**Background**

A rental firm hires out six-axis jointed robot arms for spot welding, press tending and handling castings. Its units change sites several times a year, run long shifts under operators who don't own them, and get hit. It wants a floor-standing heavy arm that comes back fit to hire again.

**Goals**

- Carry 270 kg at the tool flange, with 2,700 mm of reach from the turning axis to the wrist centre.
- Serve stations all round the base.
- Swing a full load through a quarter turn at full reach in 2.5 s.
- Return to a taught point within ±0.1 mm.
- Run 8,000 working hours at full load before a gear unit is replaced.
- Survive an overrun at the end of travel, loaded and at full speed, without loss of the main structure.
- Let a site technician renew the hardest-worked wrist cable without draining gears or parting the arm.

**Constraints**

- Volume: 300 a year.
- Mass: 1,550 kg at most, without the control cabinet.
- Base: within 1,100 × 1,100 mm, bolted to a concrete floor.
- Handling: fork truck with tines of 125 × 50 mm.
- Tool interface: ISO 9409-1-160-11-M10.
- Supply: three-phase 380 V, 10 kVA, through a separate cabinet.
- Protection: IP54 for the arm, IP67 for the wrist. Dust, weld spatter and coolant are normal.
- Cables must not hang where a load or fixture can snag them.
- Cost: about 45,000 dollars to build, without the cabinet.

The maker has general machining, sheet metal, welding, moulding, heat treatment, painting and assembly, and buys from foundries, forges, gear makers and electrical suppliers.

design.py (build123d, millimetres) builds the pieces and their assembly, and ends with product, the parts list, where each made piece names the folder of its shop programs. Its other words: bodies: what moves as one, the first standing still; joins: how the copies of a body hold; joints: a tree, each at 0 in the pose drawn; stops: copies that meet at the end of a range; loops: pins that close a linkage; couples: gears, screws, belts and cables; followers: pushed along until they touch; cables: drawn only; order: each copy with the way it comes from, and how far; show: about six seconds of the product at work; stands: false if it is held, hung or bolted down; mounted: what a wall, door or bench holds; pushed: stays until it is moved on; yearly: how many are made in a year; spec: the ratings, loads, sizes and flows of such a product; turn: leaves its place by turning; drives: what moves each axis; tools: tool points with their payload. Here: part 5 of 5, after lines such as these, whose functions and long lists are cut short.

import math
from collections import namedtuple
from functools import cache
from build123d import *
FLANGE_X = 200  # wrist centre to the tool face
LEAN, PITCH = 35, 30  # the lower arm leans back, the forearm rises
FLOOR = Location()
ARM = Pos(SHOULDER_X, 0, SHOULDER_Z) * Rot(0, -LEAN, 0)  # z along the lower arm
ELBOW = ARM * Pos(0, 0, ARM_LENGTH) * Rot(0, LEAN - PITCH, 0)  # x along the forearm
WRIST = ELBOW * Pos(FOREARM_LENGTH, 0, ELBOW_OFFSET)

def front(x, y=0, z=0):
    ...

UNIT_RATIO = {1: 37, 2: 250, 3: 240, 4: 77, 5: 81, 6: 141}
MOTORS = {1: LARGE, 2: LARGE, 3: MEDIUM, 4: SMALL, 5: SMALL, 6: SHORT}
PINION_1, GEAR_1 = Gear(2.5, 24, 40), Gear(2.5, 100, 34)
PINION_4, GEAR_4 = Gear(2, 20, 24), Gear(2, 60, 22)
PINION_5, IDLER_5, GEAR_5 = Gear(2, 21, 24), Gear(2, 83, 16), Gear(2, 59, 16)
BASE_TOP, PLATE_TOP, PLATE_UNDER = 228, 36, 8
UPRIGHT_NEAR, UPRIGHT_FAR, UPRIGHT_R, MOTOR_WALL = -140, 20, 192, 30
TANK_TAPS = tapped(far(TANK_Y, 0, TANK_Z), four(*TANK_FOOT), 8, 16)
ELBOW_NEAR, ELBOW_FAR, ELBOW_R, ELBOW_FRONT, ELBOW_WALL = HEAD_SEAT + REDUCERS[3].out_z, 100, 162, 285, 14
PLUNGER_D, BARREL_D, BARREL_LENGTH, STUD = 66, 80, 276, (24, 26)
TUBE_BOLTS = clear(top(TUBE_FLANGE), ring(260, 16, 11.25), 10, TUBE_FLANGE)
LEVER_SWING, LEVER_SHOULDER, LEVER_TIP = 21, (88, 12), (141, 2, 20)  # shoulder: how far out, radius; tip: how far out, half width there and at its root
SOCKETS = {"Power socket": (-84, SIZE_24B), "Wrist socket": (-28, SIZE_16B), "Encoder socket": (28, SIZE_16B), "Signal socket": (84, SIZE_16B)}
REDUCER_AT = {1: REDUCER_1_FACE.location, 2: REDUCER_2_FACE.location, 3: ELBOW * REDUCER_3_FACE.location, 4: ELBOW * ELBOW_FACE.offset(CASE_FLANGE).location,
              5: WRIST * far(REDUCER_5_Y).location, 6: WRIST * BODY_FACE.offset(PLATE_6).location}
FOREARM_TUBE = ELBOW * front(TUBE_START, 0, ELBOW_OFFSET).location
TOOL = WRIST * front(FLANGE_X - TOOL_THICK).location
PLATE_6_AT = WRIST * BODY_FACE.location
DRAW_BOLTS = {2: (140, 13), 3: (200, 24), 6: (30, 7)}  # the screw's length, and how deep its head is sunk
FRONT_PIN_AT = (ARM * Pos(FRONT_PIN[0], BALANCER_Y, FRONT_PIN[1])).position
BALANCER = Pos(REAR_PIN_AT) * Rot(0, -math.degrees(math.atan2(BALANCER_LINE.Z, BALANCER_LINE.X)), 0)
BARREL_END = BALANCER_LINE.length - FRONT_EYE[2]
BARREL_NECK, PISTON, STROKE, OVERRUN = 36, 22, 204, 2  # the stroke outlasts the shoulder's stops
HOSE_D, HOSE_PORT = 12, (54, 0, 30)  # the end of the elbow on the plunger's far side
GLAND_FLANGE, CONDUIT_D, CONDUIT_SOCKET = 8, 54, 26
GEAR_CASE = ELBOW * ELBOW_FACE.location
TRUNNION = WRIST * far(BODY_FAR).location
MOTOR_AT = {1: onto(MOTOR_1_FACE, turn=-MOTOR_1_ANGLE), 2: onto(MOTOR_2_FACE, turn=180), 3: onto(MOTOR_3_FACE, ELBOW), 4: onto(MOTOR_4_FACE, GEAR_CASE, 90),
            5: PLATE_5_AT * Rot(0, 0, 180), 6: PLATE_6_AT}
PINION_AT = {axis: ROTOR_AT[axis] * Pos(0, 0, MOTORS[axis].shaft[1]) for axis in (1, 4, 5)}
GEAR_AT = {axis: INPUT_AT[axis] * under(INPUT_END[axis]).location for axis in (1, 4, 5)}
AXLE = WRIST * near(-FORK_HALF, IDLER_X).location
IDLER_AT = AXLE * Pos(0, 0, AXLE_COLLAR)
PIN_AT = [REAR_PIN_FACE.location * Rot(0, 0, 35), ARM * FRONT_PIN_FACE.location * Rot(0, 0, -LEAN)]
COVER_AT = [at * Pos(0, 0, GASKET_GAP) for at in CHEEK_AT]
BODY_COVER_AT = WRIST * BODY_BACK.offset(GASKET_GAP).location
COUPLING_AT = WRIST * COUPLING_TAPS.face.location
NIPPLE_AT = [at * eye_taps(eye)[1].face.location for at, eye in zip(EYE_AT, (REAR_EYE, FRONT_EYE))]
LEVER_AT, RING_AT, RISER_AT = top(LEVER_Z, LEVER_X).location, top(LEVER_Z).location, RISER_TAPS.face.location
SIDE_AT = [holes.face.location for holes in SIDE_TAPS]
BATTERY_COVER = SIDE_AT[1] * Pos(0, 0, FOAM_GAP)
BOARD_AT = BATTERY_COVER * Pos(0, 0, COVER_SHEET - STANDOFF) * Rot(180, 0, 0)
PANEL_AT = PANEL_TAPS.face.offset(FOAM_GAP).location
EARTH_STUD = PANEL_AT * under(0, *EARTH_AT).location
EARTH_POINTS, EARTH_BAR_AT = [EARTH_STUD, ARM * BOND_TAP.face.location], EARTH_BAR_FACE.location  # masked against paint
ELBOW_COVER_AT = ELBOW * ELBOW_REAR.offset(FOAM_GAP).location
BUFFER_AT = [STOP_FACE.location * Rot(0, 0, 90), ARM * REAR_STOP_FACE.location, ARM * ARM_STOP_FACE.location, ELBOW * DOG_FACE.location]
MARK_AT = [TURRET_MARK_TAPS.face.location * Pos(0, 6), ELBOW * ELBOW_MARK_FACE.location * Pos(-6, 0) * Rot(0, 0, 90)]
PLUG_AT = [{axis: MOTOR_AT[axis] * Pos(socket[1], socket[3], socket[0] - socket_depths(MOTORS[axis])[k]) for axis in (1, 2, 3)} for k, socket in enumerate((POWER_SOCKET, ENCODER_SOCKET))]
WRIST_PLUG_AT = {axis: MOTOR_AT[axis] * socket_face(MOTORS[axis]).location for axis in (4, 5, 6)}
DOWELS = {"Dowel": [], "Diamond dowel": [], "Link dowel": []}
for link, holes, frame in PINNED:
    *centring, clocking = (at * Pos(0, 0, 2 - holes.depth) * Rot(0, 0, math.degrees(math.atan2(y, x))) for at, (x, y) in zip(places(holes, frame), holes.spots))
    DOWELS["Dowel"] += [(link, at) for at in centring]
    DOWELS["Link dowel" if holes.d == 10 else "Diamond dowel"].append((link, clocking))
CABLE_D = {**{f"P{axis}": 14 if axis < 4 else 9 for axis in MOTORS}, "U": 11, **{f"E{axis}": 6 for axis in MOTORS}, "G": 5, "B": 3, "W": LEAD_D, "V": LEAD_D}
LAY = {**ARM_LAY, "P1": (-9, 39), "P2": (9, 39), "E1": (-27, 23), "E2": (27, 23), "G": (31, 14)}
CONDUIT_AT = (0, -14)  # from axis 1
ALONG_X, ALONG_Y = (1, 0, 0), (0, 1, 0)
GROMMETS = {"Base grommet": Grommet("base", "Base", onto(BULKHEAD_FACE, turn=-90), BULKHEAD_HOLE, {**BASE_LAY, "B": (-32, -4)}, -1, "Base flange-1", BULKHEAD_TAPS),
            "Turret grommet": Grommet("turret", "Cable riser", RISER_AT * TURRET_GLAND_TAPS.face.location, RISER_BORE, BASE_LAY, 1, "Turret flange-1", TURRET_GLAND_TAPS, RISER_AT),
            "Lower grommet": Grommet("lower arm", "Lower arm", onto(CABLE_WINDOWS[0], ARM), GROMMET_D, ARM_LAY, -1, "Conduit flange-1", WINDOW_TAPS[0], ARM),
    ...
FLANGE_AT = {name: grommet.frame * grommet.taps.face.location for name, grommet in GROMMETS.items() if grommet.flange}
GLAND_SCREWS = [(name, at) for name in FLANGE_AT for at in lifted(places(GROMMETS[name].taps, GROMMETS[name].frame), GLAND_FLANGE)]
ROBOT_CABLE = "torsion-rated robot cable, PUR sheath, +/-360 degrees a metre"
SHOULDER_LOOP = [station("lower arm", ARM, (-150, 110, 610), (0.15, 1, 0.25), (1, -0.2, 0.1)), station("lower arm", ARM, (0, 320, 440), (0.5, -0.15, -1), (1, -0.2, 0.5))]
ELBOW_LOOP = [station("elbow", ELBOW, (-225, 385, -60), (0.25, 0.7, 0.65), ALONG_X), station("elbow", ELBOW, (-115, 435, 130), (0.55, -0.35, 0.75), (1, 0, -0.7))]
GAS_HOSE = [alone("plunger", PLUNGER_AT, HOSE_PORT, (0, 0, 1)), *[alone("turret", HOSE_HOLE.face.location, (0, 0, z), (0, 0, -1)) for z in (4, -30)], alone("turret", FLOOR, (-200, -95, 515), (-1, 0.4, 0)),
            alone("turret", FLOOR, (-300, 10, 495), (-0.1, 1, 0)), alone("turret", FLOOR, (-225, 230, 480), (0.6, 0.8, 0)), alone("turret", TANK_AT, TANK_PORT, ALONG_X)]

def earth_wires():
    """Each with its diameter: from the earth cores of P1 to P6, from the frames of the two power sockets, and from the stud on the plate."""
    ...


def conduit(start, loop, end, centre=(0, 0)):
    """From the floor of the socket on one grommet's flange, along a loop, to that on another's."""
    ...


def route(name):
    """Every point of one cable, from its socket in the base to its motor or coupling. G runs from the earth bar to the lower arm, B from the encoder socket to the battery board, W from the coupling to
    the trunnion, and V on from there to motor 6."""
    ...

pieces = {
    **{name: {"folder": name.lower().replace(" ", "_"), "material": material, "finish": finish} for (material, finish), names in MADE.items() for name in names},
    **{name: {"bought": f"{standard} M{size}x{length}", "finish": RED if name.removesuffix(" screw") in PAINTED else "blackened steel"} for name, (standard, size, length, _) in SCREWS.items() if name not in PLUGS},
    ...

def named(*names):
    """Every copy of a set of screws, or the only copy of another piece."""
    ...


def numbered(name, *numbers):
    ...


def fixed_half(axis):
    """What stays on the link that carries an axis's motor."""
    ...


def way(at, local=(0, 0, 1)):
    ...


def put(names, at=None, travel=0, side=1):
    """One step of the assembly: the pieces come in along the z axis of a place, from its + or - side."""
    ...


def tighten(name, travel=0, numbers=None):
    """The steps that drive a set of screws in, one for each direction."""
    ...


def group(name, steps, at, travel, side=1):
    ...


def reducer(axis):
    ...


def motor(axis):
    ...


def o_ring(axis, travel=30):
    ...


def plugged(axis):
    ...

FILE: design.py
def dowels_in(*names):
    """The dowels that are pressed into these pieces, each with its place."""
    return {f"{kind}-{k + 1}": at for kind, dowels in DOWELS.items() for k, (piece, at) in enumerate(dowels) if piece in names}


def pinned(name):
    return [put([dowel], at, 40) for dowel, at in dowels_in(name).items()]


def gland_screws(name):
    return [k + 1 for k, (grommet, _) in enumerate(GLAND_SCREWS) if grommet == name]


def glands_on(body):
    return [copy for name, grommet in GROMMETS.items() if grommet.body == body for copy in (name, *filter(None, [grommet.flange]), *numbered("Gland screw", *gland_screws(name)))]


def closed(name, travel=40, aside=None):
    """The steps that close a grommet and its flange round the cables. aside."""
    parts = [{"put": named(part), "path": [way(FLANGE_AT[name]) * travel, *filter(None, [aside])]} for part in (name, GROMMETS[name].flange)]
    return parts + tighten("Gland screw", travel, gland_screws(name))


def with_input(axis):
    """The steps that put the input gear on a motor's shaft."""
    return [put([f"Reducer {axis} input"], MOTOR_AT[axis], 60), *tighten(f"Input {axis} screw")]


def keyed_on(gear, at, washer, screw, number):
    return [put([gear], at, 60), put([washer], at, 40), *tighten(screw, numbers=[number])]


def hinge(name, on, moves, at, axis=(0, 0, 1), limits=None):
    return {"name": name, "type": "hinge", "on": on, "moves": moves, "at": at.position, "axis": way(at, axis), **({"range": limits} if limits else {})}


def meshed(follows, drive, follower, driver, gears, turn=-1):
    return {"follows": follows, "drive": drive, "ratio": turn * gears[1].teeth / gears[0].teeth, "between": named(follower, driver)}


AXES = {1: "turn", 2: "shoulder", 3: "elbow", 4: "roll", 5: "bend", 6: "twist"}
CARRIES_MOTOR = {1: "turret", 2: "turret", 3: "elbow", 4: "elbow", 5: "forearm", 6: "tilt"}
# Each rating is the lower of the reducer's and of motor x ratio x 0.78 for losses: 60 x 154, 60 x 250, 35 x 240, 8 x 231, 8 x 228 and 6.4 x 141.
# A reducer's rating is the mean torque of its 6,000 hours' life at 15 rpm, and it bears its peak at every start and stop. What an axis can hold for any time is set by its motor: 11,700 N m at the
# shoulder and 6,550 at the elbow. Life goes with the speed and with the torque to the power of 10/3; shoulder and elbow reach 15 rpm at their top speed only, and average half of that at most.
# The level forearm asks 5,200 N m of the elbow, or 5,850 with the load 250 from the flange: 9,800 and 6,650 hours.
# At full reach weight and payload ask 13,750 N m of the shoulder, of which the gas spring takes 6,700: 11,800 hours. Its crank passes its dead centre at 31.5 degrees back, so that reaching out
# backward asks up to 10,400: 3,200 hours of work in that pose alone. The load diagram therefore gives the full payload there for passing through only.
# The gas spring tilts the main bearing of reducer 2 with up to 9.1 kN m of the 15 that it bears. With the arm reaching forward the controller holds axis 1 to 6,800 N m, which adds 5.8.
# A motor gives its rated power from 1,500 rpm up, and its drive's peak current, for the second or two of a move, up to top speed.
RATINGS = {1: (3920, 9800, 100), 2: (7000, 17500, 90), 3: (4900, 12250, 90), 4: (1400, 3600, 120), 5: (1225, 3060, 120), 6: (700, 1960, 200)}  # N m rated and peak, degrees a second
GEARED = (1, 4, 5)  # these axes have spur gears between motor and reducer

bodies = {
    "base": named("Base"),
    "turret": named("Turret", *fixed_half(1), *fixed_half(2), "Lip seal 1", *glands_on("turret"), *dowels_in("Turret"), "Turret plug", "Pin screw-1", "Balancer pin-1", "Eye inner ring-1", "Balancer cap-1",
                    "Zero mark-1", "Stop ring", *numbered("Stop sleeve", 1, 2, 3, 4), "Stop screw", *numbered("Cap screw", 1, 2), "Buffer-1", *numbered("Buffer screw", 1, 2), *numbered("Mark screw", 1, 2),
                    "Cable riser", "Riser screw", "Column screw", "Nitrogen tank", "Tank screw", *numbered("Power plug", 1, 2), *numbered("Encoder plug", 1, 2)),
    "lever": named("Stop lever"),
    "lower arm": named("Lower arm", "Reducer 2 carrier", "Reducer 3 carrier", "Hub screw", "Outer head screw", "Inner head screw", "Arm plug", "Balancer pin-2", "Eye inner ring-2", "Balancer cap-2",
                       *numbered("Cap screw", 3, 4), "Pin screw-2", *numbered("Buffer", 2, 3), *numbered("Buffer screw", 3, 4, 5, 6), *glands_on("lower arm"), *dowels_in("Lower arm"),
                       "Lock washer-2", "Earth lug-2", "Bond screw-1"),
    "plunger": named("Rear eye", "Gas spring plunger", "Eye outer ring-1", "Circlip-1", "Grease nipple-1"),
    "barrel": named("Front eye", "Gas spring barrel", "Valve screw", "Eye outer ring-2", "Circlip-2", "Grease nipple-2"),
    "elbow": named("Elbow housing", *fixed_half(3), *fixed_half(4), "Gear case", "Gear case plug", "Lip seal 4", "Elbow gasket", "Elbow cover", "Elbow cover screw", "User socket", "Locknut", "Elbow plug",
                   *glands_on("elbow"), *dowels_in("Elbow housing"), "Elbow vent plug", "Wrist plug-1", "Zero mark-2", *numbered("Mark screw", 3, 4), "Power plug-3", "Encoder plug-3", "Buffer-4",
                   *numbered("Buffer screw", 7, 8)),
    "forearm": named("Forearm tube", "Reducer 4 carrier", "Cable tube 4", "Sleeve 4 screw", "Tube screw", "Fork screw", "Wrist fork", "Fork plug", *fixed_half(5), "Motor plate 5", "Plate screw", "Idler axle", "Idler inner ring",
                     "Axle washer", "Axle screw", "Trunnion outer ring", "Lip seal 5", *numbered("Wrist cover", 1, 2), "Near cover screw", "Far cover screw", "Cover plug",
                     *numbered("Wrist gasket", 1, 2), *glands_on("forearm"), *dowels_in("Forearm tube", "Wrist fork"), "Wrist plug-2", "Wrist coupling", "Coupling screw", "Cheek plug", "Cable tray", "Tray screw"),
    "tilt": named("Tilting body", "Reducer 5 carrier", "Carrier screw", *dowels_in("Tilting body", "Motor plate 6"), "Trunnion", "Trunnion screw", "Trunnion inner ring", *glands_on("tilt"), "Body plug", "Motor plate 6",
                  "Motor plate plug", *fixed_half(6), "Short case 6 screw", "Wrist plug-3", "Body gasket", "Body cover", "Body cover screw", "Trunnion socket", "Wrist plug-4", "Cable drum", "Drum screw"),
    "flange": named("Tool flange", "Reducer 6 carrier", "Flange screw", *dowels_in("Tool flange")),
    "rotor 1": named("Motor 1 rotor", "Pinion 1", "Pinion washer", "Pinion screw"),
    "input 1": named("Reducer 1 input", "Centre gear 1", "Gear 1 screw"),
    "rotor 4": named("Motor 4 rotor", "Pinion 4", "Gear washer-1", "Shaft screw-1"),
    "input 4": named("Reducer 4 input", "Centre gear 4", "Gear 4 screw"),
    "rotor 5": named("Motor 5 rotor", "Pinion 5", "Gear washer-2", "Shaft screw-2"),
    "idler": named("Idler 5", "Idler outer ring", "Idler circlip"),
    "input 5": named("Reducer 5 input", "Wheel 5", "Gear washer-3", "Shaft screw-3"),
    **{f"rotor {axis}": named(f"Motor {axis} rotor", f"Reducer {axis} input", f"Input {axis} screw") for axis in DRAW_BOLTS}}

# 60 degrees back and 80 forward at the shoulder; 140 up and 65 down at the elbow, from square to the lower arm
joints = [
    hinge("turn", "base", "turret", Pos(0, 0, BASE_TOP), limits=[-180, 180]),
    hinge("shoulder", "turret", "lower arm", ARM * Pos(0, UPRIGHT_NEAR, 0), ALONG_Y, [LEAN - 60, LEAN + 80]),
    hinge("elbow", "lower arm", "elbow", ELBOW * Pos(0, ELBOW_NEAR, 0), ALONG_Y, [PITCH - LEAN - 140, PITCH - LEAN + 65]),
    hinge("roll", "elbow", "forearm", REDUCER_AT[4], limits=[-200, 200]),
    hinge("bend", "forearm", "tilt", WRIST, ALONG_Y, [-120, 120]),
    hinge("twist", "tilt", "flange", REDUCER_AT[6], limits=[-360, 360]),
    hinge("balancer swing", "turret", "plunger", BALANCER, ALONG_Y),
    {"name": "balancer stroke", "type": "slide", "on": "plunger", "moves": "barrel", "at": (BALANCER * Pos(BARREL_END - BARREL_LENGTH, 0, 0)).position, "axis": way(BALANCER, ALONG_X), "range": [-STROKE, OVERRUN]},
    *[hinge(f"rotor {axis}", CARRIES_MOTOR[axis], f"rotor {axis}", MOTOR_AT[axis]) for axis in MOTORS],
    *[hinge(f"input {axis}", CARRIES_MOTOR[axis], f"input {axis}", GEAR_AT[axis], (0, 0, 1 if axis == 5 else -1)) for axis in GEARED],
    hinge("idler", "forearm", "idler", IDLER_AT),
    hinge("stop lever", "base", "lever", LEVER_AT, limits=[-LEVER_SWING, LEVER_SWING])]

couples = [
    *[{"follows": f"{'input' if axis in GEARED else 'rotor'} {axis}", "drive": AXES[axis], "ratio": UNIT_RATIO[axis], "between": named(f"Reducer {axis} input", f"Reducer {axis} carrier"), "unit": True} for axis in AXES],
    meshed("rotor 1", "input 1", "Pinion 1", "Centre gear 1", (PINION_1, GEAR_1)),
    meshed("rotor 4", "input 4", "Pinion 4", "Centre gear 4", (PINION_4, GEAR_4)),
    meshed("idler", "input 5", "Idler 5", "Wheel 5", (IDLER_5, GEAR_5)),
    meshed("rotor 5", "idler", "Pinion 5", "Idler 5", (PINION_5, IDLER_5))]

pressed = [("Cable tube 1", "Base"), ("Lip seal 1", "Turret"), ("Balancer pin-1", "Turret"), ("Balancer pin-2", "Lower arm"),
           ("Lip seal 4", "Gear case"), ("Cable tube 4", "Reducer 4 carrier"), ("Idler outer ring", "Idler 5"), ("Trunnion inner ring", "Trunnion"), ("Lip seal 5", "Wrist fork"),
           *[(f"Eye inner ring-{k}", f"Balancer pin-{k}") for k in (1, 2)], *[(f"{kind}-{k + 1}", piece) for kind, dowels in DOWELS.items() for k, (piece, _) in enumerate(dowels)],
           *[(copy, "Battery cover") for copy in numbered("Standoff", 1, 2, 3, 4)],
           *[(name, grommet.piece) for name, grommet in GROMMETS.items()],
           ("Trunnion socket", "Trunnion grommet"),
           ("Wrist plug-4", "Trunnion socket"), *[(f"Wrist plug-{axis - 3}", f"Motor {axis} stator") for axis in WRIST_PLUG_AT]]  # these plugs latch on their sockets
clipped = [("Circlip-1", "Rear eye"), ("Circlip-2", "Front eye"), ("Idler circlip", "Idler 5")]
welded = [(f"Fork bracket-{k}", f"Bracket foot-{k}") for k in (1, 2, 3, 4)]  # MAG fillets of 6 on each side

turret_steps = [put(["Turret"]), *tighten("Turret plug"), *tighten("Column screw"), *pinned("Turret"), put(["Balancer pin-1"], PIN_AT[0], 80), *tighten("Pin screw", numbers=[1]),
                *group("reducer 1", [put(reducer(1)), put(["Centre gear 1"], GEAR_AT[1], 50), *tighten("Gear 1 screw")], REDUCER_AT[1], 200), *tighten("Case 1 screw"),
                put(["Stop ring"], REDUCER_AT[1], 60), put(numbered("Stop sleeve", 1, 2, 3, 4), REDUCER_AT[1], 60), *tighten("Stop screw")]
arm_steps = [put(["Lower arm"]), *pinned("Lower arm"), put(["Balancer pin-2"], PIN_AT[1], 80), *tighten("Pin screw", numbers=[2]), *tighten("Arm plug"), *[put([f"Buffer-{k}"], BUFFER_AT[k - 1], 40) for k in (2, 3)],
             *tighten("Buffer screw", numbers=(3, 4, 5, 6))]
drive_4_steps = [put(["Gear case"]), *tighten("Gear case plug"), put(["Lip seal 4"], GEAR_CASE, 100), o_ring(4), put(motor(4), MOTOR_AT[4], 80, -1), *tighten("Motor 4 screw", 260),
                 *keyed_on("Pinion 4", PINION_AT[4], "Gear washer-1", "Shaft screw", 1)]
elbow_steps = [put(["Elbow housing"]), *tighten("Elbow plug"), *tighten("Elbow vent plug"), *pinned("Elbow housing"), put(reducer(3), REDUCER_AT[3], 280), *tighten("Case 3 screw"),
               o_ring(3, 90), *group("drive 3", [put(motor(3)), *with_input(3)], MOTOR_AT[3], 420, -1), *tighten("Motor 3 screw", 330), put(["Buffer-4"], BUFFER_AT[3], 40), *tighten("Buffer screw", numbers=(7, 8)),
               *group("drive 4", drive_4_steps, GEAR_CASE, 340),
               *group("reducer 4", [put(reducer(4)), put(["Centre gear 4"], GEAR_AT[4], 40), *tighten("Gear 4 screw")], GEAR_CASE, 100), *tighten("Case 4 screw"), put(["Cable tube 4"], GEAR_CASE, 200),
               *tighten("Sleeve 4 screw")]
drive_6_steps = [put(["Motor plate 6"]), *tighten("Motor plate plug"), *pinned("Motor plate 6"), o_ring(6), put(motor(6), MOTOR_AT[6], 70, -1), *tighten("Motor 6 screw", 210), *with_input(6)]
# The fixed lead of motor 6 is laid in the empty body, its socket out through the side and its plug at the rear window. It never bends again. The motor goes in beside it and is plugged from behind.
tilt_steps = [put(["Tilting body"]), *tighten("Body plug"), *pinned("Tilting body"), *group("drive 6", drive_6_steps, PLATE_6_AT, 220), plugged(6),
              *[put([name], BODY_COVER_AT, 30) for name in ("Body gasket", "Body cover")], *tighten("Body cover screw"), put(reducer(6), PLATE_6_AT, 60), *tighten("Case 6 screw"), *tighten("Short case 6 screw"),
              *group("tool flange", [put(["Tool flange"]), *pinned("Tool flange")], TOOL, 30), *tighten("Flange screw")]
drive_5_steps = [put(["Motor plate 5"]), o_ring(5), put(motor(5), MOTOR_AT[5], 70, -1), *tighten("Motor 5 screw", 260), *keyed_on("Pinion 5", PINION_AT[5], "Gear washer-2", "Shaft screw", 2)]
cheek_steps = [[put([f"Wrist {part}-{k + 1}"], at, 70) for part in ("gasket", "cover")] + tighten(screw) + tighten("Cover plug", numbers=(2 * k + 1, 2 * k + 2))
               for k, (at, screw) in enumerate(zip(COVER_AT, ("Near cover screw", "Far cover screw")))]
wrist_steps = [put(["Wrist fork"]), *tighten("Fork plug", 340), *tighten("Cheek plug"), *pinned("Wrist fork"), put(["Lip seal 5"], TRUNNION, 60), *group("tilting body", tilt_steps, TOOL, 320),
               put(reducer(5), COVER_AT[0], 100), *tighten("Case 5 screw"), *tighten("Carrier screw"),
               *group("trunnion", [put(["Trunnion"]), put(["Trunnion inner ring", "Trunnion outer ring"], TRUNNION, 60, -1)], TRUNNION, 80), *tighten("Trunnion screw"),
               *[put([name], TRUNNION, 60) for name in ("Trunnion grommet", "Trunnion socket", "Cable tray", "Cable drum")], *tighten("Tray screw"), *tighten("Drum screw"),
               *group("drive 5", drive_5_steps, AXLE, 300), *tighten("Plate screw"), *keyed_on("Wheel 5", GEAR_AT[5], "Gear washer-3", "Shaft screw", 3), put(["Idler axle"], AXLE, 60),
               *group("idler", [put(["Idler 5"]), put(["Idler inner ring", "Idler outer ring"], AXLE, 40), put(["Idler circlip"], AXLE, 20)], AXLE, 60),
               put(["Axle washer"], AXLE, 30), *tighten("Axle screw"), *cheek_steps[0],
               *group("forearm tube", [put(["Forearm tube"]), *pinned("Forearm tube")], FOREARM_TUBE, 40, -1), *tighten("Fork screw", 340)]
along_balancer = BALANCER * front(0).location
balancer_steps = [put(["Gas spring plunger", "Gas spring barrel"]), *tighten("Valve screw"), put(["Rear eye"], along_balancer, 50, -1), put(["Front eye"], along_balancer, 50),
                  *[put([f"Eye outer ring-{k}", f"Eye inner ring-{k}"], PIN_AT[0], 70) for k in (1, 2)], put(numbered("Circlip", 1, 2), PIN_AT[0], 40),
                  *[put([f"Grease nipple-{k + 1}"], at, 30) for k, at in enumerate(NIPPLE_AT)]]
battery_steps = [put(["Battery cover"]), put(numbered("Standoff", 1, 2, 3, 4), BATTERY_COVER, 20), put(["Battery board"], BOARD_AT, 20), *tighten("Board screw")]
# With the links joined, the harness is fed in from the connector box, plugs and all. Then the split grommets close on it, it is plugged in, and the covers follow.
# The coiled lead of motor 6 is plugged in at both ends under the far cover, and is renewed from there.
harness_steps = [put(["Earth bar"], EARTH_BAR_AT, 230), *tighten("Earth bar screw", 230), *closed("Base grommet", 220), *closed("Turret grommet", 50, (80, 400, 0)),
                 *[step for name in list(FLANGE_AT)[2:] for step in closed(name)], *[put([f"{name}-2"], EARTH_POINTS[1], 30) for name in ("Lock washer", "Earth lug")], *tighten("Bond screw"),
                 {"put": ["Wrist grommet-1"], "path": [way(FOREARM_TUBE) * 90, way(TRUNNION) * 230]},
                 *[put([f"{kind} plug-{axis}"], PLUG_AT[k][axis], 15) for k, kind in enumerate(("Power", "Encoder")) for axis in (1, 2, 3)], plugged(4), plugged(5),
                 put(["Wrist coupling"], COUPLING_AT, 60), *tighten("Coupling screw"), put(["Wrist plug-4"], TRUNNION, 40), *cheek_steps[1], put(["Elbow gasket"], ELBOW_COVER_AT, 30),
                 *group("elbow cover", [put(["Elbow cover"]), put(["User socket"], ELBOW_COVER_AT, 30), put(["Locknut"], ELBOW_COVER_AT, 30, -1)], ELBOW_COVER_AT, 40), *tighten("Elbow cover screw")]
# The base is closed from below as soon as the turret is on it, and then stands on the floor. The gas spring is pinned empty, joined to its tank by the hose, and charged afterwards.
order = [
    put(["Base"]), *tighten("Drain plug"), *pinned("Base"), *[put([name], FLOOR, 60) for name in ("Stop lever", "Lever bush")], *tighten("Lever screw"),
    *[step for k in (1, 2, 3, 4) for step in group(f"bracket {k}", [put([f"Bracket foot-{k}"]), put([f"Fork bracket-{k}"], FLOOR, 30)], FLOOR, 260)], *tighten("Bracket screw", 280),
    *group("turret", turret_steps, FLOOR, 100), *tighten("Base screw", 270), put(["Cable tube 1"], FLOOR, 500, -1), *tighten("Sleeve 1 screw", 220), put(["Lip seal 1"], FLOOR, 400),
    *[put([name], FLOOR, 30, -1) for name in ("Floor gasket", "Floor cover")], *tighten("Floor screw"), put(["Cable riser"], FLOOR, 400), *tighten("Riser screw", 400),
    o_ring(1, 400), *group("drive 1", [put(motor(1)), *keyed_on("Pinion 1", PINION_AT[1], "Pinion washer", "Pinion screw", 1)], FLOOR, 480), *tighten("Motor 1 screw", 380),
    put(reducer(2), REDUCER_AT[2], 200), *tighten("Case 2 screw"), o_ring(2, 340), *group("drive 2", [put(motor(2)), *with_input(2)], MOTOR_AT[2], 600, -1), *tighten("Motor 2 screw", 380),
    put(["Buffer-1"], BUFFER_AT[0], 40), *tighten("Buffer screw", numbers=(1, 2)),
    *group("lower arm", arm_steps, REDUCER_AT[2], 300), *tighten("Hub screw"),
    *group("elbow", elbow_steps, REDUCER_AT[3], 300, -1), *tighten("Outer head screw", 110), *tighten("Inner head screw", 110),
    *group("wrist", wrist_steps, FOREARM_TUBE, 60),
    *[{"put": [f"Tube screw-{k + 1}"], "path": [way(FOREARM_TUBE) * 85, way(FOREARM_TUBE, (*spot, 0))]} for k, spot in enumerate(TUBE_BOLTS.spots)],
    *group("balancer", balancer_steps, PIN_AT[0], 100), put(numbered("Balancer cap", 1, 2), PIN_AT[0], 40), *tighten("Cap screw"),
    *harness_steps, put(["Nitrogen tank"], TANK_TAPS.face.location, 200), *tighten("Tank screw", 200), put(["Connector gasket"], PANEL_AT, 30),
    *group("connector plate", [put(["Connector plate"]), put(list(SOCKETS), PANEL_AT, 40), *tighten("Socket screw"), *tighten("Earth screw"),
                               *[put([name], EARTH_STUD, 30) for name in ("Lock washer", "Earth lug", "Earth nut")]], PANEL_AT, 50), *tighten("Panel screw"),
    *[put([f"Side gasket-{k + 1}"], at, 30) for k, at in enumerate(SIDE_AT)], put(["Side cover"], SIDE_AT[0], 30), *group("battery", battery_steps, SIDE_AT[1], 60), *tighten("Side screw"),
    *[put([f"Zero mark-{k + 1}"], at, 30) for k, at in enumerate(MARK_AT)], *tighten("Mark screw")]

product = {
    "name": "Six-axis heavy payload arm",
    "yearly": 300,
    "pieces": pieces,
    "bodies": bodies,
    "joins": [[*named(*pair), kind] for kind, pairs in (("press", pressed), ("snap", clipped), ("weld", welded)) for pair in pairs],
    "joints": joints,
    "stops": [{"joint": joint, "at": end, "between": named(*pair)} for joint, ends, pair in (
        ("balancer stroke", (-STROKE, OVERRUN), ("Gas spring plunger", "Gas spring barrel")), ("stop lever", (-LEVER_SWING, LEVER_SWING), ("Stop lever", "Base"))) for end in ends],
    "followers": [{"joint": "stop lever", "between": named("Stop lever", "Stop ring"), "pushed": True}],
    "loops": [{"between": ["barrel", "lower arm"], "at": FRONT_PIN_AT, "axis": ALONG_Y}],
    "couples": couples,
    "drives": [{"joint": AXES[axis], "by": named(f"Motor {axis} stator", f"Motor {axis} rotor"), "rated": rated, "peak": peak, "speed": speed, "brake": True} for axis, (rated, peak, speed) in RATINGS.items()],
    "tools": [{"on": "Tool flange-1", "at": (WRIST * Pos(FLANGE_X, 0, 0)).position, "payload_kg": 270}],
    # The cabinet (3 x 380 V, 10 kVA) holds the six servo drives, the brake supply and the two-channel stop circuit, which cuts the drives and drops the brakes.
    # Motor power, 400 V: drives 1 to 3 (70 A peak, at 1.5 N m/A; the joints' peaks take 54, 60 and 44 A) by P1 to P3, 4 x 6 mm2, through the power socket; drives 4 to 6 (18 A peak) by P4 to P6,
    # 4 x 1.5 mm2, through the wrist socket. P6 and E6 end at the wrist coupling, and their cores go on together in the coiled lead W and the fixed lead V.
    # Brakes, 24 V, 1.1 A each on axes 1 to 3 and 0.5 A on 4 to 6: the drives' brake outputs, by two more cores of P1 to P6.
    # Encoders and winding thermistors, 5 V, 0.15 A each: the drives' feedback inputs, by E1 to E6 through the encoder socket.
    # Encoder backup, 3.6 V, 0.3 mA: the battery board, by its lead to the encoder socket, and on by two cores of E1 to E6.
    # User signals, 24 V, 2 A: U, 32 x 0.2 mm2, from the signal socket to the socket on the elbow cover.
    # Earth: the bar is screwed to the base casting, and each of its ten terminals takes one wire: from the frames of the two power sockets, from the stud on the connector plate, from a core of each
    # of P1 to P6, which earths its motor and the link that this is bolted to, and G, 6 mm2, to the lower arm, which carries no motor.
    "cables": [*[{"d": d, "finish": {"G": "green plastic", "B": "red plastic"}.get(name, "black rubber"), "through": route(name), **({"bought": ROBOT_CABLE} if name in LAY else {})} for name, d in CABLE_D.items()],
               {"d": CONDUIT_D, "finish": "black plastic", "through": conduit("Turret grommet", SHOULDER_LOOP, "Lower grommet", CONDUIT_AT)},
               {"d": CONDUIT_D, "finish": "black plastic", "through": conduit("Upper grommet", ELBOW_LOOP, "Cable entry")},
               {"d": HOSE_D, "finish": "black rubber", "through": [place("") for place in GAS_HOSE]},
               *[{"d": d, "finish": "green plastic", "through": points} for d, points in earth_wires()]],
    "order": order,
    "show": [{"move": {"turn": -60, "shoulder": 70, "elbow": -10, "bend": 60}, "seconds": 1.5},
             {"move": {"turn": -60, "shoulder": 30, "elbow": 10, "bend": 80, "twist": 90}, "seconds": 1},
             {"move": {"turn": 120, "shoulder": 45, "elbow": -25, "roll": 90, "bend": -50, "twist": -90}, "seconds": 2.2},
             {"move": {"turn": 0, "shoulder": 0, "elbow": 0, "roll": 0, "bend": 0, "twist": 0}, "seconds": 1.8}],
    "stands": False,
    "mounted": ["Base-1"],
    "spec": {"grams": 1382000, "volts": 380, "watts": 10000, "ip": 54, "mates": [["Tool flange-1", "PCD 160"]]}}
